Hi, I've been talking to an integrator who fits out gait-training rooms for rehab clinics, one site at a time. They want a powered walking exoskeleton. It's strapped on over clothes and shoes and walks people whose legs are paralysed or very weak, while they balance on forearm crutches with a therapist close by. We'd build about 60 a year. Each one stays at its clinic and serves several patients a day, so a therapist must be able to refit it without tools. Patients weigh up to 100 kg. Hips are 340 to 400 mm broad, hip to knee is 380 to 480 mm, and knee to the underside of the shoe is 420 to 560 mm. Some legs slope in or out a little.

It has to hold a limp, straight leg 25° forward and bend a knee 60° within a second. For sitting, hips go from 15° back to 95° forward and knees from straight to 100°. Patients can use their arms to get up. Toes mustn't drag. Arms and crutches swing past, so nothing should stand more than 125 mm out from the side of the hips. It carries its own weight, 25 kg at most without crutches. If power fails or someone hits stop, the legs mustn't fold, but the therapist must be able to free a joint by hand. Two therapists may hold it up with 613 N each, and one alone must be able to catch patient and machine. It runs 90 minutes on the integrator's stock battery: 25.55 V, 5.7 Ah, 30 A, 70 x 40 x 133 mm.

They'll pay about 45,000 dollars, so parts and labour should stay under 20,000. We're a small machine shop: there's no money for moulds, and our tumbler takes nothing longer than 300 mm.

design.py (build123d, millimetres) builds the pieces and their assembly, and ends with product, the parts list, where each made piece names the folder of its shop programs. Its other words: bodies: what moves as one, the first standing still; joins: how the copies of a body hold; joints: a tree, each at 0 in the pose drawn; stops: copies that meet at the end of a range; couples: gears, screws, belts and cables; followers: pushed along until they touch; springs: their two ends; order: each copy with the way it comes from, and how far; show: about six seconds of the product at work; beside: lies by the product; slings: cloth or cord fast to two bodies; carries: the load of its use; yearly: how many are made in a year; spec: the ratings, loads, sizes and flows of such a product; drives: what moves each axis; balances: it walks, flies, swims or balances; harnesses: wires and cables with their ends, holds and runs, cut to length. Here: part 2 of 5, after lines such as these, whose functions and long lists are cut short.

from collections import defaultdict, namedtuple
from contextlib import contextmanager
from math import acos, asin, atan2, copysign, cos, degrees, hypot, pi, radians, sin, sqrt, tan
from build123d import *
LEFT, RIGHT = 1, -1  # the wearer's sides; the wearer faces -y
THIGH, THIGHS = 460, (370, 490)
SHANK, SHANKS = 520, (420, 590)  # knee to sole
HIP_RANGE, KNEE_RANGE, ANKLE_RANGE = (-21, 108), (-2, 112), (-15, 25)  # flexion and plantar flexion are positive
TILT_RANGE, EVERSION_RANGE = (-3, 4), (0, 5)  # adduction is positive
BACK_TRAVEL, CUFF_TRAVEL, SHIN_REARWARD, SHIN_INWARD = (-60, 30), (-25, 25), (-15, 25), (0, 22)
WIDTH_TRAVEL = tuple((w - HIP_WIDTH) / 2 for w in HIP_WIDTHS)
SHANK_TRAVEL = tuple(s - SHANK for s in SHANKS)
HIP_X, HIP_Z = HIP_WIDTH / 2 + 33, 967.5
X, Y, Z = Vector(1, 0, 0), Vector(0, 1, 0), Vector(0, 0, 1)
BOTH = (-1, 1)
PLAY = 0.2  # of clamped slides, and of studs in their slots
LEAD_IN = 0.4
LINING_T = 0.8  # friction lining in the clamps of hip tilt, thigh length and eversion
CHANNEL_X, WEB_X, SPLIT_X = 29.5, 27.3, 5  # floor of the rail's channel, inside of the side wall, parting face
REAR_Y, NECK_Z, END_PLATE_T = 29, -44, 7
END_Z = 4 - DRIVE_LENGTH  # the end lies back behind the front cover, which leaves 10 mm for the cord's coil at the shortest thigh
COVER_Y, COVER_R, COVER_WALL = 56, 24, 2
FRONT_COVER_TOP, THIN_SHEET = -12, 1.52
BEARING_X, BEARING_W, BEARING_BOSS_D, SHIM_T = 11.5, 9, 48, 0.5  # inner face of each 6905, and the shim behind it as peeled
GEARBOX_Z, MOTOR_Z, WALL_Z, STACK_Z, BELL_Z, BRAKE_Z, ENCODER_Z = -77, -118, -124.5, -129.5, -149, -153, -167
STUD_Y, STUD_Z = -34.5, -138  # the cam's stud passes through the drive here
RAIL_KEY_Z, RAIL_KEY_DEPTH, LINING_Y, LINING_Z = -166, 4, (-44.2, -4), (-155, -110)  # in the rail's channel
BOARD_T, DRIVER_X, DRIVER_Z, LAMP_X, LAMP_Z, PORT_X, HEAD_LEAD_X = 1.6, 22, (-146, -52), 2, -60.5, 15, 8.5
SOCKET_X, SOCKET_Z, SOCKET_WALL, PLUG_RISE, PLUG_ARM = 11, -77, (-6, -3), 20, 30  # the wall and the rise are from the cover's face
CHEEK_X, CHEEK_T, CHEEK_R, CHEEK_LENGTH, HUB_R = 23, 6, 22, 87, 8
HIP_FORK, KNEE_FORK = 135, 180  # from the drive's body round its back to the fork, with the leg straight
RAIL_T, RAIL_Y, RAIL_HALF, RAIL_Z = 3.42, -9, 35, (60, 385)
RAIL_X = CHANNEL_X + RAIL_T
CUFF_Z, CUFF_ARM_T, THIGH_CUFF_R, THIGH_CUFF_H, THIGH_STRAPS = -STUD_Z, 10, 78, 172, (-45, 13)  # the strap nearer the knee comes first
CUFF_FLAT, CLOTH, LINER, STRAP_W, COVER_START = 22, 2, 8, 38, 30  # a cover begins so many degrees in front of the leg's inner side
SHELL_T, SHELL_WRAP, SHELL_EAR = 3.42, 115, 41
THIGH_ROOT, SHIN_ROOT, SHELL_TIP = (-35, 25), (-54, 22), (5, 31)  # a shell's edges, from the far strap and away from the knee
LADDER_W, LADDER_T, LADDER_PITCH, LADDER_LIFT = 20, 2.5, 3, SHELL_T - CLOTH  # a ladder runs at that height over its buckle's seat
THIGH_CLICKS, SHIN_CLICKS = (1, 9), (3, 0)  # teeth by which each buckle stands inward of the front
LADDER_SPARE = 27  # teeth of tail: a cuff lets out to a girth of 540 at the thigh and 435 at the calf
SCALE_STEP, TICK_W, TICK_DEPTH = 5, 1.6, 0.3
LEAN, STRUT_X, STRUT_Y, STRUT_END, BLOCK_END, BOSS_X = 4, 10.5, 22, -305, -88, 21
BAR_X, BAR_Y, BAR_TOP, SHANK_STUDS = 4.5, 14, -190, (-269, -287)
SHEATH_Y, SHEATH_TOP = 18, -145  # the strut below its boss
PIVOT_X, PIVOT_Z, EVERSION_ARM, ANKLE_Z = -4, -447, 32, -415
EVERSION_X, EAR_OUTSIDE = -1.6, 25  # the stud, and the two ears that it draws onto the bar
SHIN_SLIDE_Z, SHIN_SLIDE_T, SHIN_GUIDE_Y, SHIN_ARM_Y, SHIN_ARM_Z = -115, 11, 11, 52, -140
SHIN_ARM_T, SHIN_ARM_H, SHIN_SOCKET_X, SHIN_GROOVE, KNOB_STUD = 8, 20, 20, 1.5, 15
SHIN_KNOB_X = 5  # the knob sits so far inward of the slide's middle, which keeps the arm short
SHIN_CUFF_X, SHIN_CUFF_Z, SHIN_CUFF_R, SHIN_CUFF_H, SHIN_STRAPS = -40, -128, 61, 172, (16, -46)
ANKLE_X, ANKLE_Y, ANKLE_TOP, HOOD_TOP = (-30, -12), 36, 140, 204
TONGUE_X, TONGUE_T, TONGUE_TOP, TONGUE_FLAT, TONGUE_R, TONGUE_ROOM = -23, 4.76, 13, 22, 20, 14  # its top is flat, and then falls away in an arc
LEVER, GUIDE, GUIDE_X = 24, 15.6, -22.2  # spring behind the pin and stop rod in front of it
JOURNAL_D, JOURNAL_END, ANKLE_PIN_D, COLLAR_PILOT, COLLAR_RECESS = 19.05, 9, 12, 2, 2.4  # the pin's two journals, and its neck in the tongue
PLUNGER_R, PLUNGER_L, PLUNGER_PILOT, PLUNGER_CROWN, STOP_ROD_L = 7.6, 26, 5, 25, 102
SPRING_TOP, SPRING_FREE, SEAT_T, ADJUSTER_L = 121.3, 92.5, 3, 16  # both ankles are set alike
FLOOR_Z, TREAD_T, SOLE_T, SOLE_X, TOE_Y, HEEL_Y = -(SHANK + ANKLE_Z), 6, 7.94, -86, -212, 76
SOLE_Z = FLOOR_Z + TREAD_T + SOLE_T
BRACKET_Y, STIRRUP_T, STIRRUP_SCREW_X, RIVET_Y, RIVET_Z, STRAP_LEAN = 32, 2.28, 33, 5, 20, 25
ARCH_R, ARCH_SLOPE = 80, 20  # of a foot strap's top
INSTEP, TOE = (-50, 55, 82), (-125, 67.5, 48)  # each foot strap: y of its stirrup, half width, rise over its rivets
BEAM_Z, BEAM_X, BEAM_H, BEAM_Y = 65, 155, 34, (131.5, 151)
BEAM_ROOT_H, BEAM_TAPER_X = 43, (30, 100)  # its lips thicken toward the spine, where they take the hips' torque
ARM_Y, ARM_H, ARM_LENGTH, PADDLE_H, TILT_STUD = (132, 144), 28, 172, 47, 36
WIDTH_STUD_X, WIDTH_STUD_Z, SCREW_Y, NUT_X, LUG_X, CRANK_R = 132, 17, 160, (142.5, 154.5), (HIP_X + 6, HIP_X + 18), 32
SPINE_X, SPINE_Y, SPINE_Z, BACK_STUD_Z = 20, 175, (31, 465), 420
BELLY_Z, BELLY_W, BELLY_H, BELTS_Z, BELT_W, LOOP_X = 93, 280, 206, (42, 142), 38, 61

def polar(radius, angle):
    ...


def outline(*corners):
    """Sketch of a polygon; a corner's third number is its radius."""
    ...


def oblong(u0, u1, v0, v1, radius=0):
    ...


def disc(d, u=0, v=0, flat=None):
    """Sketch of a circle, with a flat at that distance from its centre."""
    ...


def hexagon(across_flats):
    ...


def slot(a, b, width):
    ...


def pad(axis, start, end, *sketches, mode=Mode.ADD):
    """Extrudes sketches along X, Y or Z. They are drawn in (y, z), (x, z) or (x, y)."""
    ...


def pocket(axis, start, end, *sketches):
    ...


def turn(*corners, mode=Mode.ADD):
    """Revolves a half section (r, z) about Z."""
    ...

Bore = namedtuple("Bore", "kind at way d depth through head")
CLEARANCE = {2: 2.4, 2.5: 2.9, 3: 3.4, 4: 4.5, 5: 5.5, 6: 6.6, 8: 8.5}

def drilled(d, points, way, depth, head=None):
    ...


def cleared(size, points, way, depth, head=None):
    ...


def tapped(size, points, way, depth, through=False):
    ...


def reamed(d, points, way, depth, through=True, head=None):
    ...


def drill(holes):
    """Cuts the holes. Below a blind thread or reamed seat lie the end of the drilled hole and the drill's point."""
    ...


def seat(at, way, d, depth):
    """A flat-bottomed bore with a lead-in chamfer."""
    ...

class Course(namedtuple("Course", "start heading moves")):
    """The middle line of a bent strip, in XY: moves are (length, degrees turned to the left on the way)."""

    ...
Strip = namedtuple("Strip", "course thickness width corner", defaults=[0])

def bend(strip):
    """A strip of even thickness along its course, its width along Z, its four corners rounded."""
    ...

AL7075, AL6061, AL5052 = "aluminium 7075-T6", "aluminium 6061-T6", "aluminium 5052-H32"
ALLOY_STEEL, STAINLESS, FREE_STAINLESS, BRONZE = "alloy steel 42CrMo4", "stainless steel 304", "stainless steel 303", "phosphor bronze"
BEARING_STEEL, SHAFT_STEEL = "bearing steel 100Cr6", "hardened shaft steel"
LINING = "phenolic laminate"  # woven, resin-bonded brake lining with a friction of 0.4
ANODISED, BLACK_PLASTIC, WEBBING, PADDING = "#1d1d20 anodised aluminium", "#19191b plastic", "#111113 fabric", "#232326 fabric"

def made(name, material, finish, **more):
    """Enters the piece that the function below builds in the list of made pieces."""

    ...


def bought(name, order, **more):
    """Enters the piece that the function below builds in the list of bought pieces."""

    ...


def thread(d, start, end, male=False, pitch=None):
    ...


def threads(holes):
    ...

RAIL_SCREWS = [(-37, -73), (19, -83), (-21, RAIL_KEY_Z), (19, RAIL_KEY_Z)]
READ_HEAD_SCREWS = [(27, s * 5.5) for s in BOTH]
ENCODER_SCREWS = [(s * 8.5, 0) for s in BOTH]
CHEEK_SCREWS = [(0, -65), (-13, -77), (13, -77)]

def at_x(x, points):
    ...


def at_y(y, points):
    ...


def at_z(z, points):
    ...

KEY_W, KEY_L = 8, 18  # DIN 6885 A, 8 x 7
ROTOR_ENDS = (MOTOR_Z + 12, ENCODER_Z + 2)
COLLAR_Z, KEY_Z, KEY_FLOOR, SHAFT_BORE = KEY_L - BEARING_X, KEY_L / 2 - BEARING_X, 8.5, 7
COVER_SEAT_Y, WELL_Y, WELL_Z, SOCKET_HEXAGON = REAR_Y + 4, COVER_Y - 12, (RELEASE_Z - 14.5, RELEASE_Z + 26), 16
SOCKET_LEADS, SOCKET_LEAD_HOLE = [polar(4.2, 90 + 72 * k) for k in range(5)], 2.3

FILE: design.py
@bought("Encoder magnet", "diametric magnet in a carrier for a 6 mm shaft", material="steel", finish="steel", grams=2)
def make_encoder_magnet():
    with BuildPart() as magnet:
        turn((0, ENCODER_Z - 1.5), (4.5, ENCODER_Z - 1.5), (4.5, ENCODER_Z + 7), (3, ENCODER_Z + 7), (3, ROTOR_ENDS[1]), (0, ROTOR_ENDS[1]))
    return magnet.part


@bought("Motor encoder", "magnetic encoder module, 14 bit, SPI, 3.3 V, with leads", material="PA6", finish="black plastic", grams=5)
def make_motor_encoder():
    with BuildPart() as encoder:
        turn((0, ENCODER_Z - 6), (12, ENCODER_Z - 6), (12, ENCODER_Z), (5.5, ENCODER_Z), (5.5, ENCODER_Z - 2.5), (0, ENCODER_Z - 2.5))
        drill(cleared(2, at_z(ENCODER_Z, ENCODER_SCREWS), -Z, 6))
    return encoder.part


@bought("Encoder ring", "magnetic code ring 28 x 42 x 4", material="steel", finish="blackened steel", grams=12)
def make_encoder_ring():
    with BuildPart() as ring:
        pad(Z, COLLAR_Z, COLLAR_Z + 4, disc(42) - disc(28.05))
    return ring.part


READ_HEAD_HOLES = tapped(2.5, at_x(BEARING_X + 1, READ_HEAD_SCREWS), -X, 8, through=True)


@bought("Read head", "absolute magnetic read head, 17 bit, SPI, 3.3 V, with leads", material="aluminium", finish="aluminium", grams=6, threads=threads(READ_HEAD_HOLES))
def make_read_head():
    with BuildPart() as head:
        pad(X, BEARING_X - 7, BEARING_X + 1, oblong(21.5, 32, -9, 9, 1))
        drill(READ_HEAD_HOLES)
    return head.part


@bought("Heat pad", "self-adhesive thermal gap pad, 1 mm, 3 W/mK", material="silicone", finish="grey rubber")
def make_heat_pad():  # leads the motor's heat into the frame, squeezed by 30%
    with BuildPart() as heat_pad:
        pad(X, WEB_X - 1, WEB_X, oblong(-5.5, 5.5, BELL_Z + 0.5, MOTOR_Z - 0.5))
    return heat_pad.part


@made("Rail lining", LINING, "#3a3027 plastic")
def make_rail_lining():  # 8 kN on it hold 3.2 kN along the rail, and the rail's other face 1.6 kN more
    with BuildPart() as lining:
        pad(X, -LINING_T / 2, LINING_T / 2, oblong(LINING_Y[0] + 0.4, LINING_Y[1] - 0.4, LINING_Z[0] + 0.4, LINING_Z[1] - 0.4, 8.5) - disc(9, STUD_Y, STUD_Z))
    return lining.part


@bought("Bus socket", "M12 power panel socket, L-coded, 5 pins, all insulated from the shell, 16 A, with leads, cut to 16 mm", material="brass", finish="nickel", grams=14, threads=[thread(12, (0, 0, SOCKET_WALL[0]), (0, 0, 8), True, 1)])
def make_bus_socket():  # IEC 61076-2-111, from the cover's face; the cover alone places it, and its five leads are soldered into the board
    foot, shoulder = REAR_Y + BOARD_T - COVER_Y, SOCKET_WALL[0]
    with BuildPart() as socket:
        turn((0, shoulder - 6), (7, shoulder - 6), (7, shoulder), (6, shoulder), (6, 8), (4.5, 8), (4.5, 0), (0, 0))
        pad(Z, foot, shoulder - 6, *[disc(3.2, *point) for point in SOCKET_LEADS])
        pad(Z, foot - BOARD_T - 1, foot, *[disc(2, *point) for point in SOCKET_LEADS])
        pad(Z, shoulder - 3, shoulder, hexagon(SOCKET_HEXAGON))
    return socket.part


@bought("Light pipe", "panel light pipe with head, 2.8 x 23", material="PC", finish="clear")
def make_light_pipe():  # leads the status lamp's light through the rear cover
    with BuildPart() as pipe:
        turn((0, -23), (1.4, -23), (1.4, 0), (2, 0), (2, 0.8, 0.7), (0, 0.8))
    return pipe.part


def coupling_nut():
    turn((6, 0.5), (8.2, 0.5), (9, 1.3), (9, 10), (8.2, 11), (0, 11), (0, 8), (6, 8))


@bought("Bus plug", "M12 power plug, angled, L-coded, 5 pins, 16 A", material="PA6", finish="black plastic", grams=22, threads=[thread(12, (0, 0, 0.5), (0, 0, 8), pitch=1)])
def make_bus_plug():  # IEC 61076-2-111
    with BuildPart() as plug:
        coupling_nut()
        turn((0, 11), (8, 11), (8, PLUG_RISE + 8, 1.5), (0, PLUG_RISE + 8))
        pad(X, 0, PLUG_ARM, disc(12, 0, PLUG_RISE))
    return plug.part


@bought("Socket cap", "M12 screw cap", material="PA6", finish="black plastic", grams=3, threads=[thread(12, (0, 0, 0.5), (0, 0, 8), pitch=1)])
def make_socket_cap():
    with BuildPart() as cap:
        coupling_nut()
    return cap.part


# ================================================================ thigh
RAIL_SLOT_Z = (THIGHS[0] + RAIL_KEY_Z - (KEY_L - KEY_W) / 2, THIGHS[1] + STUD_Z)  # the hip drive's key and stud end its travel
RAIL_TICKS = [length + END_Z for length in range(THIGHS[0], THIGHS[1] + 1, SCALE_STEP)]  # read at the hip drive's end
RAIL_TICK_HALF = 8
THIGH_RAIL_HOLES = reamed(5.98, [(RAIL_T, RAIL_Y, CUFF_Z)], -X, RAIL_T)


@made("Thigh rail", AL7075, ANODISED)
def make_thigh_rail():
    with BuildPart() as rail:
        pad(X, 0, RAIL_T, oblong(RAIL_Y - RAIL_HALF, RAIL_Y + RAIL_HALF, *RAIL_Z, 10))
        pocket(X, 0, RAIL_T, slot(*[(STUD_Y, z) for z in RAIL_SLOT_Z], KEY_W + PLAY), disc(CLEARANCE[6], STUD_Y, CUFF_Z))
        drill(cleared(5, [(0, y, -z) for y, z in RAIL_SCREWS], X, RAIL_T) + THIGH_RAIL_HOLES)
        with Locations(*[(RAIL_T, RAIL_Y, z) for z in RAIL_TICKS]):
            Box(0.5, 2 * RAIL_TICK_HALF, 0.3, mode=Mode.SUBTRACT)
    return rail.part


NUT_HALF, NUT_T, NUT_GROOVE = 7, 6.35, 7  # slot nuts, and the depth of their grooves
CUFF_X = -RAIL_X - CUFF_ARM_T
THIGH_SHELL_SCREWS = [(0, s * 13) for s in BOTH]
CUFF_TICKS = [RAIL_Y - RAIL_HALF + travel for travel in range(CUFF_TRAVEL[0], CUFF_TRAVEL[1] + 1, SCALE_STEP)]  # read at the rail's front edge
CUFF_TICK_Z = (7, 24)
CUFF_ARM_HOLES = tapped(4, at_x(CUFF_X, THIGH_SHELL_SCREWS), X, CUFF_ARM_T, through=True)


@made("Cuff arm", AL7075, ANODISED)
def make_cuff_arm():
    front, rear = STUD_Y - CUFF_TRAVEL[1], RAIL_Y - CUFF_TRAVEL[0]  # the stud and the guide pin end its travel
    with BuildPart() as arm:
        pad(X, CUFF_X, -RAIL_X, outline((front - 15, -11, 5), (-30, -11, 10), (-15, -19, 10), (rear + 11, -19, 6), (rear + 11, 19, 6), (-15, 19, 10), (-30, 11, 10), (front - 15, 11, 5)))
        pocket(X, CUFF_X, -RAIL_X, slot((front, 0), (rear, 0), 6 + PLAY))
        pocket(X, CUFF_X, CUFF_X + NUT_GROOVE, oblong(front - 9, rear + 7, -NUT_HALF - PLAY / 2, NUT_HALF + PLAY / 2, 3.5))  # for the nut
        pocket(X, -RAIL_X - TICK_DEPTH, -RAIL_X, *[slot(*[(y, z) for z in CUFF_TICK_Z], TICK_W) for y in CUFF_TICKS])
        drill(CUFF_ARM_HOLES)
    return arm.part


CUFF_NUT_HOLES = tapped(6, [(0, STUD_Y, 0)], -X, NUT_T, through=True) + drilled(6.1, [(0, RAIL_Y, 0)], -X, NUT_T)


@made("Cuff nut", STAINLESS, "stainless steel")
def make_cuff_nut():
    with BuildPart() as nut:
        pad(X, -NUT_T, 0, oblong(STUD_Y - 8, RAIL_Y + 6, -NUT_HALF, NUT_HALF, 4))
        drill(CUFF_NUT_HOLES)
    return nut.part


def bent_strip(strip, holes=()):
    with BuildPart() as piece:
        bend(strip)
        if holes:
            drill(holes)
    return piece.part


class Cuff(namedtuple("Cuff", "kind radius height straps clicks root screws")):
    """Each strap is riveted to an ear of the shell, runs round the back inside it, and ends in a ratchet buckle in front.

    A toothed ladder comes from the same ear and closes the ring. The far strap is riveted to the shell's tip as well.
    """

    @property
    def line(self):
        """The outside of the straps: from the inner side round the front, the flat at the strut and the back, and round the front again."""
        half = [(pi * self.radius, 180), (CUFF_FLAT, 0)]
        return Course((-2 * self.radius, -CUFF_FLAT / 2), -90, half * 2 + half[:1])

    @property
    def ends(self):
        """Of the shell, along that line."""
        return pi * self.radius - SHELL_EAR, self.radius * radians(180 + SHELL_WRAP) + CUFF_FLAT

    @property
    def away(self):
        return copysign(1, self.straps[1] - self.straps[0])

    @property
    def ear_rivets(self):
        return [(self.ends[0] + 8, z) for z in self.straps]

    @property
    def tip_rivets(self):
        return [(self.ends[1] - run, self.straps[1] + (SHELL_TIP[0] + 6) * self.away) for run in (8, 22)]

    def rivet_holes(self, rivets):
        return [Bore("drill", *self.line.across(run, -8, z), 4.2, 14, True, None) for run, z in rivets]

    def strips(self):
        """Shell, cover, liner, strap, the tab under a buckle, and ladder."""
        line, radius, half = self.line, self.radius, pi * self.radius
        wrap = line.between(radius * radians(COVER_START), 2 * half + CUFF_FLAT)
        lane_r, tab_r = radius + SHELL_T + LADDER_T / 2, radius + CLOTH / 2
        lane = line.between(2 * half + CUFF_FLAT, 2 * (half + CUFF_FLAT) + self.ends[0] + 16).beside(radius - lane_r)
        inward = (14 + max(self.clicks) - min(self.clicks)) * LADDER_PITCH  # the tab lies under the ladder, and then flares
        start = -degrees(inward / tab_r)
        return (
            Strip(line.between(*self.ends).beside(-SHELL_T / 2), SHELL_T, self.height),
            Strip(wrap.beside(1.5 * CLOTH), CLOTH, self.height, 10),
            Strip(wrap.beside(2 * CLOTH + LINER / 2), LINER, self.height - 4, 8),
            Strip(line.between(self.ends[0] - 6, 2.5 * half + 2 * CUFF_FLAT + 26).beside(CLOTH / 2), CLOTH, STRAP_W, 4),
            Strip(Course(Vector(polar(tab_r, start - 90)) - polar(12, start), start, [(12, 0), (inward + 34, degrees((inward + 34) / tab_r))]), CLOTH, 52),
            Strip(lane.between(CUFF_FLAT + pi * lane_r / 2 - (11 + LADDER_SPARE + max(self.clicks)) * LADDER_PITCH, lane.length), LADDER_T, LADDER_W, 6),
        )


SHIN_SHELL_SCREWS = [(s * 5, t * 5) for s in BOTH for t in BOTH]
THIGH_CUFF = Cuff("Thigh", THIGH_CUFF_R, THIGH_CUFF_H, THIGH_STRAPS, THIGH_CLICKS, THIGH_ROOT, THIGH_SHELL_SCREWS)
SHIN_CUFF = Cuff("Shin", SHIN_CUFF_R, SHIN_CUFF_H, SHIN_STRAPS, SHIN_CLICKS, SHIN_ROOT, [(y, z + SHIN_ARM_Z - SHIN_CUFF_Z) for y, z in SHIN_SHELL_SCREWS])
THIGH_SHELL, THIGH_COVER, THIGH_LINER, THIGH_STRAP, THIGH_TAB, THIGH_LADDER = THIGH_CUFF.strips()
SHIN_SHELL, SHIN_COVER, SHIN_LINER, SHIN_STRAP, SHIN_TAB, SHIN_LADDER = SHIN_CUFF.strips()


def cuff_shell(cuff, strip, side):
    """A rolled band with two ears. Behind the leg it swings away from the knee, so that the shells pass at full flexion in every setting.

    It ends just past the leg's back, so that left and right pass at the least hip width.
    """
    radius, height, away = cuff.radius, cuff.height, side * cuff.away
    near, far = (side * z for z in cuff.straps)
    ear, tip = (strip.course.at(run)[0] for run in (0, strip.course.length))
    stem = {-1: near - away * LADDER_W / 2, 1: far + away * cuff.root[1]}
    with BuildPart() as shell:
        bend(strip)
        for s, strap, at_root, at_tip in zip(BOTH, (near, far), cuff.root, SHELL_TIP):
            for angle in range(0, 91, 10):  # square to the sheet, as the laser cuts it
                edge = at_tip + (at_root - at_tip) * cos(radians(angle)) ** 2
                middle = Vector(polar(radius, angle)) + (-radius, CUFF_FLAT / 2, far + away * (edge + s * height / 2))
                with BuildSketch(Plane(middle, x_dir=Z, z_dir=polar(1, angle + 90))):
                    Rectangle(height, 4 * SHELL_T)
            loft(mode=Mode.SUBTRACT)
            pocket(Z, far + away * at_tip, s * away * height, oblong(-3 * radius, -radius, 0, 2 * radius))
            pocket(Z, stem[s], s * away * height, oblong(-radius, radius, -radius, CUFF_FLAT / 2))
            pocket(Z, strap + s * away * LADDER_W / 2, s * away * height, oblong(-radius, radius, -radius, -CUFF_FLAT / 2))
        pocket(Z, near + away * LADDER_W / 2, far - away * LADDER_W / 2, oblong(-radius, radius, -radius, -CUFF_FLAT / 2))
        corners = [
            *(ear + Z * (z + s * LADDER_W / 2) for z in (near, far) for s in BOTH), *(tip + Z * (far + away * z) for z in SHELL_TIP),
            *(Vector(SHELL_T / 2, -CUFF_FLAT / 2, z) for z in (near + away * LADDER_W / 2, far - LADDER_W / 2, far + LADDER_W / 2, stem[1])),
            Vector(SHELL_T / 2, CUFF_FLAT / 2, stem[-1]),
        ]
        fillet([edge for edge in shell.edges() if any((edge.center() - corner).length < 0.01 for corner in corners)], 5)
        drill(cleared(4, [(0, y, side * z) for y, z in cuff.screws], X, SHELL_T) + cuff.rivet_holes((run, side * z) for run, z in cuff.ear_rivets + cuff.tip_rivets))
    return shell.part


def cuff_cover(cuff, strip):
    """With the holes for either leg. Its front flap swings open."""
    screws = sorted({(0, y, s * z) for y, z in cuff.screws for s in BOTH})
    return bent_strip(strip, drilled(8, screws, -X, 5) + cuff.rivet_holes((run, s * z) for run, z in cuff.ear_rivets + cuff.tip_rivets for s in BOTH))


def cuff_tab(strip, corner=22):
    with BuildPart() as tab:
        bend(strip)
        for end, s in ((0, 1), (strip.course.length, -1)):
            point, inward = strip.course.across(end + s * corner / 2)
            rounded = oblong(-strip.width / 2, strip.width / 2, -s * corner / 2, s * 3 * corner, corner)
            extrude((Plane(point, x_dir=Z, z_dir=inward) * (oblong(-strip.width, strip.width, -s * corner, s * corner / 2) - rounded)).faces(), 5, both=True, mode=Mode.SUBTRACT)
    return tab.part


def cuff_strap_holes(cuff):
    """For either place on either leg."""
    return cuff.rivet_holes([(cuff.ear_rivets[0][0], 0), *((run, s * (z - cuff.straps[1])) for run, z in cuff.tip_rivets for s in BOTH)])


@made("Left thigh shell", AL7075, ANODISED)
def make_left_thigh_shell():
    return cuff_shell(THIGH_CUFF, THIGH_SHELL, LEFT)


@made("Right thigh shell", AL7075, ANODISED)
def make_right_thigh_shell():  # the same blank, rolled the other way
    return cuff_shell(THIGH_CUFF, THIGH_SHELL, RIGHT)


@made("Thigh cover", "fabric", PADDING)
def make_thigh_cover():
    return cuff_cover(THIGH_CUFF, THIGH_COVER)


@made("Thigh liner", "foam", "black foam")
def make_thigh_liner():
    return bent_strip(THIGH_LINER)


@made("Thigh strap", "fabric", WEBBING)
def make_thigh_strap():
    return bent_strip(THIGH_STRAP, cuff_strap_holes(THIGH_CUFF) + drilled(8, [(0, 0, 0)], -X, CLOTH))


@made("Thigh tab", "fabric", WEBBING)
def make_thigh_tab():
    return cuff_tab(THIGH_TAB)


KEEPER_RISE = SHELL_T + LADDER_T + 0.5
KEEPER_HALF = [(LADDER_W / 2 + 1.5, -KEEPER_RISE, 2), (LADDER_W / 2 + 3, -0.5, 2), (STRAP_W / 2, -0.5)]
LADDER_KEEPER = Strip(Course.through(*[(-u, *rest) for u, *rest in KEEPER_HALF[::-1]], *KEEPER_HALF), 1, 10, 1)


@made("Ladder keeper", "fabric", WEBBING)
def make_ladder_keeper():  # holds a ladder's spare tail down, clear of the other leg
    return bent_strip(LADDER_KEEPER)


# ================================================================ shank
def upright(x, z):
    """A point of the knee block, which stands square to the knee axis, in the leaning strut's own x and z."""
    return x * cos(radians(LEAN)) - z * sin(radians(LEAN)), x * sin(radians(LEAN)) + z * cos(radians(LEAN))


KNEE_PLATE_SCREWS = [(s * 19, z) for s in BOTH for z in (-71.5, -83.5)]
KNEE_AXIS = Vector(cos(radians(LEAN)), 0, sin(radians(LEAN)))
STRUT_CHEEK_HOLES = [
    hole for s in BOTH for y, z in CHEEK_SCREWS for hole in tapped(6, at_y(y, [upright(s * CHEEK_X, z)]), KNEE_AXIS * -s, 12)
]
SHANK_STRUT_HOLES = [
    *cleared(6, [(STRUT_X, 0, z) for z in SHANK_STUDS], -X, STRUT_X - BAR_X),
    *tapped(6, [(BOSS_X, 0, SHIN_SLIDE_Z)], -X, BOSS_X - BAR_X, through=True),
    *reamed(5.98, [(BOSS_X, s * SHIN_GUIDE_Y, SHIN_SLIDE_Z) for s in BOTH], -X, BOSS_X - BAR_X),
    *(hole for s in BOTH for hole in tapped(3, at_y(s * STRUT_Y, [upright(*p) for p in KNEE_PLATE_SCREWS]), Y * -s, 5.5)),
]


@made("Shank strut", AL7075, ANODISED)
def make_shank_strut():
    with BuildPart() as strut:
        pad(Y, -STRUT_Y, STRUT_Y, outline(
            upright(-CHEEK_X, -50), upright(-CHEEK_X, BLOCK_END), (-STRUT_X, -100, 7), (-STRUT_X, STRUT_END), (STRUT_X, STRUT_END), (STRUT_X, -140, 7),
            (BOSS_X, -127), (BOSS_X, -99, 7), upright(CHEEK_X, BLOCK_END), upright(CHEEK_X, -50)))
        pocket(X, -30, 35, outline((-STRUT_Y, -66.5), (0, -57.5), (STRUT_Y, -66.5), (STRUT_Y, -40), (-STRUT_Y, -40)))  # clears the drive at full flexion
        pocket(X, -30, BAR_X, oblong(-BAR_Y - PLAY / 2, BAR_Y + PLAY / 2, STRUT_END - 10, BAR_TOP - SHANK_TRAVEL[0] + 1.5, 5))
        pocket(Y, 6 - STRUT_Y, STRUT_Y, slot(upright(0, -72), upright(0, -78), 16))
        for s in BOTH:
            pocket(Y, s * SHEATH_Y, s * STRUT_Y, oblong(-STRUT_X, STRUT_X, STRUT_END, SHEATH_TOP))
        drill(SHANK_STRUT_HOLES + STRUT_CHEEK_HOLES)
    return strut.part


@made("Knee plate", AL5052, ANODISED)
def make_knee_plate():
    with BuildPart() as plate:
        pad(Y, -STRUT_Y - THIN_SHEET, -STRUT_Y, oblong(-CHEEK_X - CHEEK_T, CHEEK_X + CHEEK_T, BLOCK_END - 1, -50, 2))
        drill(cleared(3, at_y(-STRUT_Y, KNEE_PLATE_SCREWS), -Y, THIN_SHEET))
    return plate.part


BAR_TICKS = [STRUT_END + length - SHANK for length in range(SHANKS[0], SHANKS[1] + 1, SCALE_STEP)]  # read at the strut's end
TICK_X = -5
SHANK_BAR_HOLES = reamed(8.03, [(PIVOT_X, BAR_Y, PIVOT_Z)], -Y, 2 * BAR_Y)
EVERSION_SWING = [tuple(Vector(EVERSION_X - PIVOT_X, EVERSION_ARM).rotate(Axis.Z, angle) + (PIVOT_X, PIVOT_Z))[:2] for angle in EVERSION_RANGE]


@made("Shank bar", AL7075, ANODISED)
def make_shank_bar():
    top, bottom = SHANK_STUDS[0] + SHANK_TRAVEL[1], SHANK_STUDS[1] + SHANK_TRAVEL[0]
    with BuildPart() as bar:
        pad(Y, -BAR_Y, BAR_Y, outline((-STRUT_X, BAR_TOP), (-STRUT_X, PIVOT_Z - 8, 5), (BAR_X - 2, PIVOT_Z - 8, 5), (BAR_X, PIVOT_Z + 20), (BAR_X, BAR_TOP)))
        fillet(bar.edges().filter_by(Axis.X).group_by(Axis.Z)[-1], 5)
        pocket(X, -STRUT_X, BAR_X, slot((0, top), (0, bottom), 6 + PLAY))
        pocket(X, -STRUT_X, NUT_GROOVE - STRUT_X, oblong(-NUT_HALF - PLAY / 2, NUT_HALF + PLAY / 2, bottom - 11, BAR_TOP + 10, 3.5))  # for the nut
        tick = extrude(Plane.XZ * slot((TICK_X, 0), (STRUT_X, 0), TICK_W), TICK_DEPTH, both=True, mode=Mode.PRIVATE)
        with Locations(*[(0, s * BAR_Y, z) for s in BOTH for z in BAR_TICKS]):
            add(tick, mode=Mode.SUBTRACT)
        pocket(Y, -BAR_Y, BAR_Y, slot(*EVERSION_SWING, 6 + PLAY))
        drill(SHANK_BAR_HOLES)
    return bar.part


@bought("Pivot washer", "nylon washer 8.2 x 12 x 0.7", material="PA6", finish="black plastic")
def make_pivot_washer():  # thinner than the lining
    with BuildPart() as washer:
        turn((4.1, 0), (6, 0), (6, 0.7), (4.1, 0.7))
    return washer.part


@made("Eversion lining", LINING, "#3a3027 plastic")
def make_eversion_lining():  # round the stud on each edge of the bar; at a friction of 0.3 the two hold 75 N m
    stud = PIVOT_Z + EVERSION_ARM
    with BuildPart() as lining:
        pad(Y, -LINING_T / 2, LINING_T / 2, oblong(0.2 - STRUT_X, BAR_X, stud - 10, stud + 8, 2))
        pocket(Y, -LINING_T / 2, LINING_T / 2, slot(*EVERSION_SWING, CLEARANCE[6]))
    return lining.part


SHANK_NUT_HOLES = tapped(6, [(0, 0, z) for z in SHANK_STUDS], -X, NUT_T, through=True)


@made("Shank nut", STAINLESS, "stainless steel")
def make_shank_nut():
    with BuildPart() as nut:
        pad(X, -NUT_T, 0, oblong(-NUT_HALF, NUT_HALF, SHANK_STUDS[1] - 8, SHANK_STUDS[0] + 8, 3))
        drill(SHANK_NUT_HOLES)
    return nut.part


SHIN_SLIDE_X = BOSS_X + SHIN_SLIDE_T / 2  # its socket and knob are placed from here
SHIN_GROOVE_X = [SHIN_SLIDE_X - SHIN_KNOB_X + travel for travel in SHIN_INWARD]
SHIN_SOCKET_END, SOCKET_PLAY = SHIN_ARM_Y + SHIN_ARM_T + 9, 0.1

SHIN_SLOT_Y = (-SHIN_REARWARD[1], SHIN_GUIDE_Y - SHIN_REARWARD[0])  # the stud and the guide pin end its travel
SHIN_SLIDE_HOLES = tapped(6, [(s * SHIN_KNOB_X, SHIN_SOCKET_END, SHIN_ARM_Z) for s in BOTH], -Y, 9, through=True)  # the inner one takes the knob, on either leg


@made("Shin slide", AL7075, ANODISED)
def make_shin_slide():
    half, front, under, over = SHIN_SLIDE_T / 2, SHIN_SLOT_Y[0] - 18, SHIN_ARM_Z - 14, SHIN_ARM_Z + 14
    socket_half = (SHIN_ARM_H + SOCKET_PLAY) / 2
    with BuildPart() as slide:
        pad(X, -half, half, outline((front, SHIN_SLIDE_Z + 10, 6), (front, SHIN_SLIDE_Z - 10, 6), (SHIN_ARM_Y - 8, SHIN_SLIDE_Z - 10, 5), (SHIN_ARM_Y - 8, under, 3),
                                    (SHIN_SOCKET_END, under, 3), (SHIN_SOCKET_END, over + 2, 3), (SHIN_ARM_Y, SHIN_SLIDE_Z + 10, 6)))
        pad(X, -SHIN_SOCKET_X, SHIN_SOCKET_X, oblong(SHIN_ARM_Y - 4, SHIN_SOCKET_END, under, over, 3))
        pocket(X, -half, half, slot(*[(y, SHIN_SLIDE_Z) for y in SHIN_SLOT_Y], 6 + PLAY))
        pocket(X, -SHIN_SOCKET_X, SHIN_SOCKET_X,
               oblong(SHIN_ARM_Y, SHIN_ARM_Y + SHIN_ARM_T + SOCKET_PLAY, SHIN_ARM_Z - socket_half, SHIN_ARM_Z + socket_half))  # takes the arm's bending
        drill(SHIN_SLIDE_HOLES)
    return slide.part


SHIN_ARM_HOLES = tapped(4, at_x(SHIN_CUFF_X, SHIN_SHELL_SCREWS), X, SHIN_ARM_T, through=True)


@made("Shin arm", AL7075, ANODISED)
def make_shin_arm():
    end, foot, rear = SHIN_GROOVE_X[1] + 6, SHIN_CUFF_X + SHIN_ARM_T, SHIN_ARM_Y + SHIN_ARM_T
    with BuildPart() as arm:
        pad(Z, -SHIN_ARM_H / 2, SHIN_ARM_H / 2, outline((SHIN_CUFF_X, -13), (foot, -13, 3), (foot, SHIN_ARM_Y, 7), (end, SHIN_ARM_Y, 1), (end, rear, 1), (SHIN_CUFF_X, rear, 10)))
        pocket(Y, rear - SHIN_GROOVE, rear, slot(*[(x, 0) for x in SHIN_GROOVE_X], 6 + PLAY))  # for the knob's tip
        drill(SHIN_ARM_HOLES)
    return arm.part


@made("Left shin shell", AL7075, ANODISED)
def make_left_shin_shell():
    return cuff_shell(SHIN_CUFF, SHIN_SHELL, LEFT)


@made("Right shin shell", AL7075, ANODISED)
def make_right_shin_shell():  # the same blank, rolled the other way
    return cuff_shell(SHIN_CUFF, SHIN_SHELL, RIGHT)


@made("Shin cover", "fabric", PADDING)
def make_shin_cover():
    return cuff_cover(SHIN_CUFF, SHIN_COVER)


@made("Shin liner", "foam", "black foam")
def make_shin_liner():
    return bent_strip(SHIN_LINER)


@made("Shin strap", "fabric", WEBBING)
def make_shin_strap():
    return bent_strip(SHIN_STRAP, cuff_strap_holes(SHIN_CUFF))


@made("Shin tab", "fabric", WEBBING)
def make_shin_tab():
    return cuff_tab(SHIN_TAB)


# ================================================================ ankle and foot
EAR_Z, EAR_Y, GUIDE_TOP = PIVOT_Z - ANKLE_Z, BAR_Y + LINING_T + 0.04, ANKLE_TOP - 10
EAR_TOP = EAR_Z + EVERSION_ARM + 8
EAR_RIB_H, EAR_RIB_Y, EAR_RIB_TOP = 7, SHEATH_Y + 1, 60  # the strut's end slides between the two ribs
ANKLE_PLATE_T, ANKLE_PLATE_SCREWS = 4.76, [(-8, 26), (8, 26), (0, ANKLE_TOP - 12)]
HOOD_SCREWS = [(-14.7, 113 - 19 * k) for k in range(4)]
HOOD_TAB_END = HOOD_SCREWS[0][1] - 5
HOOD_NOTCH_W, HOOD_NOTCH_DEPTH = 5, 20  # the key's way to each adjuster; it ends square in the sloping wall
TONGUE_PLAY = 0.5  # between the bushes' flanges; plate, room and flanges stray by 0.41 at worst
BUSH_D, BUSH_L, BUSH_FLANGE, BUSH_DEPTH, BUSH_BORE = 22, 3.9, (TONGUE_ROOM - TONGUE_T - TONGUE_PLAY) / 2, 7, JOURNAL_D + 0.05
ANKLE_HOUSING_HOLES = [
    *reamed(BUSH_D, [(ANKLE_X[0] + TONGUE_ROOM, 0, 0)], X, ANKLE_X[1] - ANKLE_X[0] - TONGUE_ROOM),
    *tapped(5, at_x(ANKLE_X[0], ANKLE_PLATE_SCREWS), X, 12.5),
    *tapped(6, [(GUIDE_X, s * LEVER, ANKLE_TOP) for s in BOTH], -Z, ANKLE_TOP - GUIDE_TOP + 0.5, through=True),
    *reamed(7.98, [(PIVOT_X, EAR_OUTSIDE, EAR_Z)], -Y, 2 * EAR_OUTSIDE),
    *drilled(6.1, [(EVERSION_X, EAR_OUTSIDE, EAR_Z + EVERSION_ARM)], -Y, EAR_OUTSIDE - EAR_Y),
    *tapped(6, [(EVERSION_X, -EAR_OUTSIDE, EAR_Z + EVERSION_ARM)], Y, EAR_OUTSIDE - EAR_Y, through=True),
    *(hole for s in BOTH for hole in tapped(2.5, at_y(s * ANKLE_Y, HOOD_SCREWS), Y * -s, ANKLE_Y - LEVER - GUIDE / 2, through=True)),
]


def tongue_top(angle, y):
    """(y, z) on the plane of the tongue's flat top, when its rear is raised by that angle."""
    return y, TONGUE_TOP / cos(radians(angle)) + y * tan(radians(angle))


@made("Ankle housing", AL7075, ANODISED)
def make_ankle_housing():
    inner, outer = ANKLE_X
    with BuildPart() as housing:
        pad(X, inner, outer, outline((-EAR_OUTSIDE, EAR_Z - 9), (EAR_OUTSIDE, EAR_Z - 9), (EAR_OUTSIDE, 0, 7), (ANKLE_Y, 12), (ANKLE_Y, ANKLE_TOP, 3),
                                     (-ANKLE_Y, ANKLE_TOP, 3), (-ANKLE_Y, 12), (-EAR_OUTSIDE, 0, 7)))
        pad(X, outer, BAR_X, *[oblong(s * EAR_Y, s * EAR_OUTSIDE, EAR_Z - 9, EAR_TOP) for s in BOTH])
        # Each ear runs on as a rib, which carries the foot's sideways moment past the thin wall behind the tongue
        for s in BOTH:
            pad(X, outer, outer + EAR_RIB_H, outline((s * EAR_Y, 0), (s * EAR_OUTSIDE, 0), (s * EAR_OUTSIDE, EAR_RIB_TOP, 2), (s * EAR_RIB_Y, EAR_RIB_TOP, 2),
                                                     (s * EAR_RIB_Y, EAR_TOP, 3.5), (s * EAR_Y, EAR_TOP)))
        # The tongue lands flat on the rear slope of its room at full plantar flexion
        slope = ANKLE_RANGE[1]
        pocket(X, inner, inner + TONGUE_ROOM, outline((-ANKLE_Y, EAR_Z - 9), (ANKLE_Y, EAR_Z - 9), tongue_top(slope, ANKLE_Y), tongue_top(slope, 0), tongue_top(-slope, -ANKLE_Y)))
        pocket(X, inner, inner + GUIDE, *[oblong(s * LEVER - GUIDE / 2, s * LEVER + GUIDE / 2, 0, GUIDE_TOP, 3.5) for s in BOTH])  # spring and stop rod
        pocket(X, inner, outer, ankle_window())
        drill(ANKLE_HOUSING_HOLES)
    return housing.part


def ankle_window():
    return oblong(-13.5, 13.5, 34, ANKLE_TOP - 20, 7)


ANKLE_PLATE_HOLES = reamed(BUSH_D, [(ANKLE_X[0], 0, 0)], -X, ANKLE_PLATE_T) + cleared(5, at_x(ANKLE_X[0] - ANKLE_PLATE_T, ANKLE_PLATE_SCREWS), X, ANKLE_PLATE_T, "sunk")


@made("Ankle plate", AL7075, ANODISED)
def make_ankle_plate():
    half = [(12, -16, 12), (ANKLE_Y, 8, 12), (ANKLE_Y, ANKLE_TOP, 3)]
    with BuildPart() as plate:
        pad(X, ANKLE_X[0] - ANKLE_PLATE_T, ANKLE_X[0], outline(*half, *[(-y, z, r) for y, z, r in half[::-1]]) - ankle_window())
        drill(ANKLE_PLATE_HOLES)
    return plate.part


@made("Left ankle hood", "PA12", BLACK_PLASTIC)
def make_left_ankle_hood():  # keeps clothes off the two adjusters; a key reaches them from above
    inner, outer = ANKLE_X[0] - ANKLE_PLATE_T, ANKLE_X[1]
    with BuildPart() as hood:
        pad(Y, -ANKLE_Y - 2, ANKLE_Y - 3, outline((inner, ANKLE_TOP + 0.3), (outer, ANKLE_TOP + 0.3), (outer, HOOD_TOP, 2), (outer - 11, HOOD_TOP, 2), (inner, ANKLE_TOP + 4, 20)))
        pocket(Y, -ANKLE_Y, ANKLE_Y - 5, outline((inner + 2, ANKLE_TOP), (outer - 2, ANKLE_TOP), (outer - 2, HOOD_TOP - 2), (outer - 9.3, HOOD_TOP - 2), (inner + 2, ANKLE_TOP + 4)))
        pad(Y, -ANKLE_Y - 2, -ANKLE_Y, oblong(inner, outer + 1, 44, ANKLE_TOP + 0.3))
        # A tab holds its rear down, and stays below the shin arm at the shortest shank
        pad(X, outer - 10, outer + 1, outline((ANKLE_Y - 3, ANKLE_TOP + 0.3), (ANKLE_Y, ANKLE_TOP + 0.3), (ANKLE_Y, HOOD_TAB_END), (ANKLE_Y + 2, HOOD_TAB_END),
                                              (ANKLE_Y + 2, ANKLE_TOP + 2), (ANKLE_Y - 3, ANKLE_TOP + 7)))
        pocket(Z, HOOD_TOP - HOOD_NOTCH_DEPTH, HOOD_TOP, *[slot((inner, s * LEVER), (GUIDE_X, s * LEVER), HOOD_NOTCH_W) for s in BOTH])
        drill(cleared(2.5, at_y(-ANKLE_Y, HOOD_SCREWS), -Y, 2) + cleared(2.5, at_y(ANKLE_Y, HOOD_SCREWS[:1]), Y, 2))
    return hood.part


@made("Right ankle hood", "PA12", BLACK_PLASTIC)
def make_right_ankle_hood():
    with BuildPart() as hood:
        mirror(make_left_ankle_hood(), Plane.YZ)
    return hood.part


@made("Plunger", ALLOY_STEEL, "blackened steel")
def make_plunger():  # hardened; its crown slides in grease on the tongue
    with BuildPart() as plunger:
        revolve((Plane.XZ * (oblong(0, PLUNGER_R, 0, PLUNGER_L) & disc(2 * PLUNGER_CROWN, 0, PLUNGER_CROWN))).faces(), Axis.Z)
        fillet(plunger.edges().filter_by(lambda edge: edge.is_closed).filter_by(GeomType.CIRCLE).sort_by(Axis.Z)[0], LEAD_IN)
        pad(Z, PLUNGER_L, PLUNGER_L + PLUNGER_PILOT, disc(8))
        fillet(plunger.edges().filter_by(GeomType.CIRCLE).group_by(Axis.Z)[-2].sort_by(SortBy.RADIUS)[0], 0.5)
    return plunger.part


@made("Spring seat", FREE_STAINLESS, "stainless steel")
def make_spring_seat():
    with BuildPart() as spring_seat:
        turn((0, -5), (3.75, -5), (4.25, -4.5), (4.25, 0), (PLUNGER_R, 0), (PLUNGER_R, SEAT_T), (0, SEAT_T))
    return spring_seat.part


SPRING_D, SPRING_WIRE, SPRING_COILS = 15, 3, 18.5


def ankle_spring(side):
    with BuildPart() as spring:
        pad(Z, 0, spring_length(side), disc(SPRING_D) - disc(SPRING_D - 2 * SPRING_WIRE))
    return spring.part


@made("Ankle spring", "spring steel", "steel")
def make_ankle_spring():  # 26 N/mm; lifts the toes with 6 N m as set, and more as they fall
    return ankle_spring(LEFT)


STOP_ROD_HOLES, STOP_HEAD_L = tapped(6, [(0, 0, STOP_ROD_L)], -Z, 12), 22


@made("Stop rod", ALLOY_STEEL, "blackened steel", threads=threads(STOP_ROD_HOLES))
def make_stop_rod():  # hardened; its flat end meets the tongue's arc along a line
    with BuildPart() as rod:
        turn((0, 0), (PLUNGER_R - LEAD_IN, 0), (PLUNGER_R, LEAD_IN), (PLUNGER_R, STOP_HEAD_L), (4.75, STOP_HEAD_L + 2), (4.75, STOP_ROD_L), (0, STOP_ROD_L))
        drill(STOP_ROD_HOLES)
    return rod.part


@made("Ankle bush", BRONZE, "bronze")
def make_ankle_bush():  # one on each side of the tongue, which runs on its flange; its closed end keeps pin and grease in
    r = BUSH_D / 2 + 0.015
    with BuildPart() as bush:
        turn((0, -BUSH_FLANGE), (12.5, -BUSH_FLANGE), (12.5, 0), (r, 0), (r, BUSH_L - LEAD_IN), (r - LEAD_IN, BUSH_L), (0, BUSH_L))
        seat((0, 0, -BUSH_FLANGE), Z, BUSH_BORE, BUSH_DEPTH)
    return bush.part


ANKLE_PIN_HOLES = tapped(6, [(0, 0, TONGUE_T / 2 + COLLAR_PILOT)], -Z, TONGUE_T / 2 + COLLAR_PILOT + JOURNAL_END, through=True)
ANKLE_COLLAR_HOLES = cleared(6, [(0, 0, JOURNAL_END)], -Z, JOURNAL_END - TONGUE_T / 2, "sunk")


@made("Ankle pin", SHAFT_STEEL, "steel", threads=threads(ANKLE_PIN_HOLES))
def make_ankle_pin():  # its shoulder and the collar clamp the tongue with 9 kN; each face stays shut to 28 N m and gets 9 at the rated load
    r, neck, face, end = JOURNAL_D / 2, ANKLE_PIN_D / 2 - 0.02, TONGUE_T / 2, TONGUE_T / 2 + COLLAR_PILOT
    with BuildPart() as pin:
        turn((0, -JOURNAL_END), (r - LEAD_IN, -JOURNAL_END), (r, LEAD_IN - JOURNAL_END), (r, -face), (neck, -face), (neck, end - LEAD_IN), (neck - LEAD_IN, end), (0, end))
        drill(ANKLE_PIN_HOLES)
    return pin.part


@made("Ankle collar", SHAFT_STEEL, "steel")
def make_ankle_collar():  # the pin's second journal; each bears on its bush with 24 MPa at the rated load
    r, face = JOURNAL_D / 2, TONGUE_T / 2
    with BuildPart() as collar:
        turn((0, face), (r, face), (r, JOURNAL_END - LEAD_IN), (r - LEAD_IN, JOURNAL_END), (0, JOURNAL_END))
        seat((0, 0, face), Z, ANKLE_PIN_D, COLLAR_RECESS)
        drill(ANKLE_COLLAR_HOLES)
    return collar.part


def leaning(x, z):
    """A point of the leaning shank in the level foot's x and z."""
    return x * cos(radians(LEAN)) + z * sin(radians(LEAN)), z * cos(radians(LEAN)) - x * sin(radians(LEAN))


FLANGE_Z, FLANGE_END = FLOOR_Z + TREAD_T - TONGUE_T / 2, SOLE_X - 8
HEEL_X = TONGUE_X / cos(radians(LEAN)) + FLANGE_Z * tan(radians(LEAN))
FOOT_BRACKET = Strip(Course.through(leaning(TONGUE_X, TONGUE_TOP), (HEEL_X, FLANGE_Z, 10 + TONGUE_T / 2), (FLANGE_END, FLANGE_Z)), TONGUE_T, 2 * BRACKET_Y)
SOLE_SCREWS = [(SOLE_X + x, s * 23) for x in (0, 30) for s in BOTH]
FOOT_BRACKET_HOLES = [
    *reamed(ANKLE_PIN_D + 0.03, [leaning(TONGUE_X + TONGUE_T / 2, 0)], Vector(leaning(-1, 0)), TONGUE_T),
    *cleared(5, [(x, FLANGE_Z - TONGUE_T / 2, y) for x, y in SOLE_SCREWS], Y, TONGUE_T, "sunk"),
]


@made("Foot bracket", ALLOY_STEEL, "black paint")
def make_foot_bracket():  # hardened after bending, and masked where the tongue runs; its y points up
    across = Plane((0, 0, 0), x_dir=-Z, z_dir=leaning(1, 0))
    with BuildPart() as bracket:
        bend(FOOT_BRACKET)
        fillet(bracket.edges().filter_by(Axis.Y).group_by(Axis.X)[0], 6)
        for s in BOTH:
            waist = outline((s * BRACKET_Y, 2), (s * 17, -14, 12), (s * 20, -50, 20), (s * BRACKET_Y, -76))
            shoulder = oblong(s * TONGUE_FLAT, s * BRACKET_Y, 0, TONGUE_TOP + 1) - disc(2 * TONGUE_R, s * TONGUE_FLAT, TONGUE_TOP - TONGUE_R)
            extrude((across * (waist + shoulder)).faces(), 40, both=True, mode=Mode.SUBTRACT)
        pocket(Y, FLOOR_Z, SOLE_Z, oblong(FLANGE_END - 10, SOLE_X + 24, -13, 13, 8))
        drill(FOOT_BRACKET_HOLES)
    return bracket.part


def sole_outline(middle, more=0):
    half = [(42 + more, HEEL_Y + more, 38), (43 + more, -40, 80), (62 + more, -135, 120), (54 + more, TOE_Y - more, 48)]
    return outline(*[(middle + x, y, r) for x, y, r in half[::-1]], *[(middle - x, y, r) for x, y, r in half])


STIRRUP_SCREWS = [(SOLE_X + s * STIRRUP_SCREW_X, y) for y, _, _ in (INSTEP, TOE) for s in BOTH]
HEEL_SCREWS = [(SOLE_X + s * 12, HEEL_Y - 20) for s in BOTH]
SOLE_PLATE_HOLES = [
    *tapped(5, [(x - SOLE_X, y, SOLE_T / 2) for x, y in SOLE_SCREWS], -Z, SOLE_T, through=True),
    *tapped(4, [(x - SOLE_X, y, SOLE_T / 2) for x, y in STIRRUP_SCREWS + HEEL_SCREWS], -Z, SOLE_T, through=True),
]


@made("Sole plate", AL7075, ANODISED)
def make_sole_plate():  # turned over for the other foot; the rated load gives 90 MPa at the bracket's front screws
    windows = [
        *(outline((s * 5, -61, 4), (s * 17, -61, 4), (s * 36, -114, 6), (s * 5, -114, 6)) for s in BOTH),
        *(outline((s * 5, -136, 8), (s * 48, -136, 8), (s * 42, -198, 28), (s * 5, -198, 8)) for s in BOTH),
        oblong(-16, 16, -4, 14, 8), oblong(-24, 24, 33, 46, 6),
    ]
    with BuildPart() as plate:
        pad(Z, -SOLE_T / 2, SOLE_T / 2, sole_outline(0))
        pocket(Z, -SOLE_T / 2, SOLE_T / 2, *windows)
        drill(SOLE_PLATE_HOLES)
    return plate.part


@made("Tread", "rubber", "#2c2d2e rubber")
def make_tread():
    with BuildPart() as tread:
        pad(Z, -TREAD_T / 2, TREAD_T / 2, sole_outline(SOLE_X, 2))
        pocket(Z, -TREAD_T / 2, TREAD_T / 2, oblong(FLANGE_END - 1, 0, -BRACKET_Y - 1, BRACKET_Y + 1, 4))  # for the bracket
        pocket(Z, -TREAD_T / 2, TREAD_T / 2, *[slot((SOLE_X - 28, y), (SOLE_X + 28, y), 15) for y in range(INSTEP[0], -180, -25)])
        pocket(Z, -TREAD_T / 2, TREAD_T / 2, slot(*HEEL_SCREWS, 15))
        pocket(Z, -TREAD_T / 2, TREAD_T / 2, *[disc(8, SOLE_X + s * x, TOE_Y + y) for s in BOTH for x, y in ((14, -2), (39, 7))])  # notches between the lugs at the toe
    return tread.part


def stirrup(half):
    x, z = half - STIRRUP_T / 2, STIRRUP_T / 2
    return Strip(Course.through((-x, RIVET_Z + 9), (-x, z, 4), (x, z, 4), (x, RIVET_Z + 9)), STIRRUP_T, 22, 8)


def stirrup_holes(half):
    rivets = [polar(s * RIVET_Y, 90 + STRAP_LEAN) for s in BOTH]
    return cleared(4, [(s * STIRRUP_SCREW_X, 0, 0) for s in BOTH], Y, STIRRUP_T) + drilled(4.2, [(-half, RIVET_Z + y, z) for y, z in rivets], X, 2 * half)


def arch(rise, radius, x):
    """A point on the slopes over the foot that touch an arc of that radius."""
    return x, rise - ARCH_R + radius / cos(radians(ARCH_SLOPE)) - abs(x) * tan(radians(ARCH_SLOPE))


def foot_straps(half, rise, tail):
    """The strap from the stirrup's outer ear, which ends loose on the shoe, and the ladder from the inner ear, with a tail of so many teeth."""
    x, r = half + CLOTH / 2, ARCH_R - CLOTH / 2
    strap = Course.through((x, -14), (*arch(rise, r, x), 24), (*arch(rise, r, 0), r), arch(rise, r, -44))
    x, r = half + LADDER_T / 2, ARCH_R + LADDER_LIFT + LADDER_T / 2
    droop = arch(rise, r, 80)
    ladder = Course.through((droop[0] + 30, droop[1] - 50), (*droop, 55), (*arch(rise, r, 0), r), (*arch(rise, r, -x), 24), (-x, -8))
    top = sum(length for length, _ in ladder.moves[:3]) + r * radians(ARCH_SLOPE)
    return Strip(strap, CLOTH, STRAP_W, 12), Strip(ladder.between(top - tail * LADDER_PITCH, ladder.length), LADDER_T, LADDER_W, 6)


STRAP_RIVETS = [(0, s * RIVET_Y) for s in BOTH]
INSTEP_STIRRUP, TOE_STIRRUP = stirrup(INSTEP[1]), stirrup(TOE[1])
(INSTEP_STRAP, INSTEP_LADDER), (TOE_STRAP, TOE_LADDER) = foot_straps(*INSTEP[1:], 13), foot_straps(*TOE[1:], 37)
HEEL_STOP = Strip(Course.through((-30, STIRRUP_T / 2), (-2, STIRRUP_T / 2, 4), (-2, 40)), STIRRUP_T, 44, 8)


@made("Instep stirrup", AL5052, ANODISED)
def make_instep_stirrup():
    return bent_strip(INSTEP_STIRRUP, stirrup_holes(INSTEP[1]))


@made("Toe stirrup", AL5052, ANODISED)
def make_toe_stirrup():
    return bent_strip(TOE_STIRRUP, stirrup_holes(TOE[1]))


@made("Heel stop", AL5052, ANODISED)
def make_heel_stop():
    return bent_strip(HEEL_STOP, cleared(4, [(y - HEEL_Y, 0, x - SOLE_X) for x, y in HEEL_SCREWS], Y, STIRRUP_T))


@made("Instep strap", "fabric", WEBBING)
def make_instep_strap():
    return bent_strip(INSTEP_STRAP, drilled(4, at_x(0, STRAP_RIVETS), X, 75))


@made("Toe strap", "fabric", WEBBING)
def make_toe_strap():
    return bent_strip(TOE_STRAP, drilled(4, at_x(0, STRAP_RIVETS), X, 75))


# ================================================================ pelvis: beam, arms and screws are drawn about the beam's middle line
SPINE_SCREWS = [(s * 10, t * 23) for s in BOTH for t in BOTH]
LUMBAR_LOWER, LUMBAR_UPPER = ([(s * 8, z) for s in BOTH for z in heights] for heights in ((BEAM_Z - 12, BEAM_Z + 12), BELTS_Z[1:]))  # into the beam, and into the spine
LUMBAR_SCREWS, LUMBAR_POST, LUMBAR_RING, LUMBAR_CLAMP_T = LUMBAR_LOWER + LUMBAR_UPPER, 20, 1.5, 3.42
WIDTH_STUDS = [(WIDTH_STUD_X, s * WIDTH_STUD_Z) for s in BOTH]
LUG_SCREWS, NUT_SCREWS = ([(sum(ends) / 2, s * 11) for s in BOTH] for ends in (LUG_X, NUT_X))
BEAM_WALL = BEAM_Y[1] - ARM_Y[1]
PELVIC_BEAM_HOLES = [
    *tapped(6, at_y(BEAM_Y[0], SPINE_SCREWS), Y, BEAM_Y[1] - BEAM_Y[0], through=True),
    *tapped(4, [(x, BEAM_Y[0], z - BEAM_Z) for x, z in LUMBAR_LOWER], Y, 11),
    *cleared(6, [(s * x, ARM_Y[1], z) for s in BOTH for x, z in WIDTH_STUDS], Y, BEAM_WALL),
    *tapped(4, [(s * x, ARM_Y[1], z) for s in BOTH for x, z in NUT_SCREWS], Y, BEAM_WALL, through=True),
]


@made("Pelvic beam", AL7075, ANODISED)
def make_pelvic_beam():
    quarter = [(BEAM_X, BEAM_H, 3), (BEAM_TAPER_X[1], BEAM_H, 40), (BEAM_TAPER_X[0], BEAM_ROOT_H, 40)]
    upper = [*quarter, *[(-x, z, r) for x, z, r in quarter[::-1]]]
    with BuildPart() as beam:
        pad(Y, *BEAM_Y, outline(*upper, *[(x, -z, r) for x, z, r in upper[::-1]]))
        for s in BOTH:
            pocket(Y, BEAM_Y[0], ARM_Y[1], oblong(s * SPINE_X, s * (BEAM_X + 10), -ARM_H - PLAY / 2, ARM_H + PLAY / 2, 7))
            pocket(Y, *BEAM_Y, oblong(s * SPINE_X, s * (WIDTH_STUD_X - 12), -8.3, 8.3, 3.5))
        drill(PELVIC_BEAM_HOLES)
    return beam.part


PELVIC_ARM_HOLES = reamed(12.03, [(HIP_X, ARM_Y[0], 0)], Y, ARM_Y[1] - ARM_Y[0]) + tapped(4, at_y(ARM_Y[0], LUG_SCREWS), Y, ARM_Y[1] - ARM_Y[0], through=True)


@made("Pelvic arm", AL7075, ANODISED)
def make_pelvic_arm():  # turned over for the other side
    half = [(HIP_X - ARM_LENGTH, ARM_H, 8), (HIP_X - 18, ARM_H, 7), (HIP_X - 18, PADDLE_H, 6), (HIP_X + 18, PADDLE_H, 10)]
    with BuildPart() as arm:
        pad(Y, *ARM_Y, outline(*[(x, -z, r) for x, z, r in half], *half[::-1]))
        for s in BOTH:
            pocket(Y, *ARM_Y, slot(*[(WIDTH_STUD_X - travel, s * WIDTH_STUD_Z) for travel in WIDTH_TRAVEL], 6 + PLAY))
            swing = [polar(s * TILT_STUD, 90 - angle) for angle in TILT_RANGE]
            pocket(Y, *ARM_Y, slot(*[(HIP_X + x, z) for x, z in swing], 8 + PLAY))
        drill(PELVIC_ARM_HOLES)
    return arm.part


CLAMP_T = 6.35
CLAMP_PLATE_HOLES = tapped(6, at_y(ARM_Y[0], WIDTH_STUDS), -Y, CLAMP_T, through=True)


@made("Clamp plate", STAINLESS, "stainless steel")
def make_clamp_plate():
    with BuildPart() as plate:
        pad(Y, ARM_Y[0] - CLAMP_T, ARM_Y[0], oblong(WIDTH_STUD_X - 10, WIDTH_STUD_X + 10, -26, 26, 5))
        drill(CLAMP_PLATE_HOLES)
    return plate.part


THIGH_NUT_T, THIGH_GUIDE, SEAT_SCREW = 7.94, (STUD_Y, STUD_Z - 12), (STUD_Y + 17, STUD_Z)
THIGH_NUT_HOLES = [
    *tapped(8, [(0, STUD_Y, STUD_Z)], -X, THIGH_NUT_T, through=True),
    *reamed(7.98, [(0, *THIGH_GUIDE)], -X, THIGH_NUT_T),
    *tapped(6, [(0, *SEAT_SCREW)], -X, THIGH_NUT_T, through=True),
]


@made("Thigh nut", STAINLESS, "blackened steel")
def make_thigh_nut():  # takes the thigh cam's stud and the seat strap's anchor; its pin in the rail's slot keeps it from turning
    front, rear = STUD_Y - 9.5, SEAT_SCREW[0] + 8
    with BuildPart() as nut:
        pad(X, -THIGH_NUT_T, 0, outline((front, STUD_Z - 20, 7), (STUD_Y + 9, STUD_Z - 20, 7), (rear, STUD_Z - 6, 7), (rear, STUD_Z + 9, 7), (front, STUD_Z + 9, 7)))
        drill(THIGH_NUT_HOLES)
    return nut.part


SEAT_W, ANCHOR_T, ANCHOR_SLOT, ANCHOR_LAND, SLOT_W = 50, 3.04, 28, 9, 4


def strap_slot(width, across=SLOT_W):
    """Sketch of a slot along v for webbing of that width."""
    return slot((0, -width / 2), (0, width / 2), across)


@made("Seat anchor", AL7075, ANODISED)
def make_seat_anchor():  # the seat strap is looped through its slot; 1 kN gives 100 MPa in the bar
    end, half = ANCHOR_SLOT + SLOT_W / 2 + ANCHOR_LAND, SEAT_W / 2 + 8
    with BuildPart() as anchor:
        pad(X, -ANCHOR_T, 0, outline((-10, -8, 8), (22, -half, 8), (end, -half, 6), (end, half, 6), (22, half, 8), (-10, 8, 8)))
        pocket(X, -ANCHOR_T, 0, disc(CLEARANCE[6]), Pos(ANCHOR_SLOT, 0) * strap_slot(SEAT_W))
    return anchor.part


WIDTH_NUT_HOLES = tapped(10, [(NUT_X[1], SCREW_Y, 0)], -X, NUT_X[1] - NUT_X[0], through=True) + cleared(4, at_y(BEAM_Y[1], NUT_SCREWS), Y, 5)


@made("Width nut", BRONZE, "bronze", threads=threads(WIDTH_NUT_HOLES))
def make_width_nut():  # on the beam's end
    with BuildPart() as nut:
        pad(Y, BEAM_Y[1], BEAM_Y[1] + 5, oblong(*NUT_X, -16, 16, 3))
        pad(Y, BEAM_Y[1], SCREW_Y + 7.5, oblong(*NUT_X, -7.2, 7.2))
        drill(WIDTH_NUT_HOLES)
    return nut.part


SCREW_THREAD, SCREW_COLLAR, SCREW_END = (NUT_X[0] - WIDTH_TRAVEL[1] - 2.5, NUT_X[1] - WIDTH_TRAVEL[0] + 3.5), LUG_X[0] - 0.1, LUG_X[1] + 11.5


@made("Width screw", FREE_STAINLESS, "stainless steel", threads=[thread(10, (0, 0, SCREW_THREAD[0]), (0, 0, SCREW_THREAD[1]), True)])
def make_width_screw():  # z is the distance from the robot's middle
    start, end = SCREW_THREAD
    collar = SCREW_COLLAR
    with BuildPart() as screw:
        turn((0, start), (4, start), (5, start + 1), (5, end - 1), (3.9, end), (3.9, end + 5), (5, end + 5), (5, collar - 3), (6.2, collar - 3), (6.2, collar),
             (3.98, collar), (3.98, SCREW_END - LEAD_IN), (3.6, SCREW_END), (0, SCREW_END))
    return screw.part


LUG_SEAT_Y = ARM_Y[1] + 10
SCREW_LUG_HOLES = reamed(8.02, [(LUG_X[1], SCREW_Y, 0)], -X, LUG_X[1] - LUG_X[0]) + cleared(4, at_y(SCREW_Y + 8, LUG_SCREWS), -Y, SCREW_Y + 8 - ARM_Y[1], SCREW_Y + 8 - LUG_SEAT_Y)


@made("Screw lug", AL7075, ANODISED)
def make_screw_lug():  # on the arm's outer end, so that the crank swings clear of arm and handle at every width
    with BuildPart() as lug:
        pad(Y, ARM_Y[1], SCREW_Y + 8, oblong(*LUG_X, -17, 17, 3))
        drill(SCREW_LUG_HOLES)
    return lug.part


CRANK_SCREW = tapped(4, [(9, 0, 4)], -X, 6, through=True)


@bought("Width crank", f"crank {CRANK_R} with pull-out handle, brass hub, bore 8", material="PA6", finish="black plastic", grams=20, threads=threads(CRANK_SCREW))
def make_width_crank():  # with its handle pushed in
    with BuildPart() as crank:
        turn((4, 0), (9, 0), (9, 22, 1), (0, 22), (0, 12), (4, 12))
        pad(Z, 16, 22, outline((6, -6), (CRANK_R, -4), (CRANK_R, 4), (6, 6)))
        pad(Z, 16, 30, disc(11, CRANK_R))
        drill(CRANK_SCREW)
    return crank.part


def on_hip_fork(across, along):
    """(y, z) of a point that is given as on a cheek."""
    return tuple(Vector(across, along).rotate(Axis.Z, HIP_FORK))[:2]


BRACKET_FACE = ARM_Y[0] - LINING_T
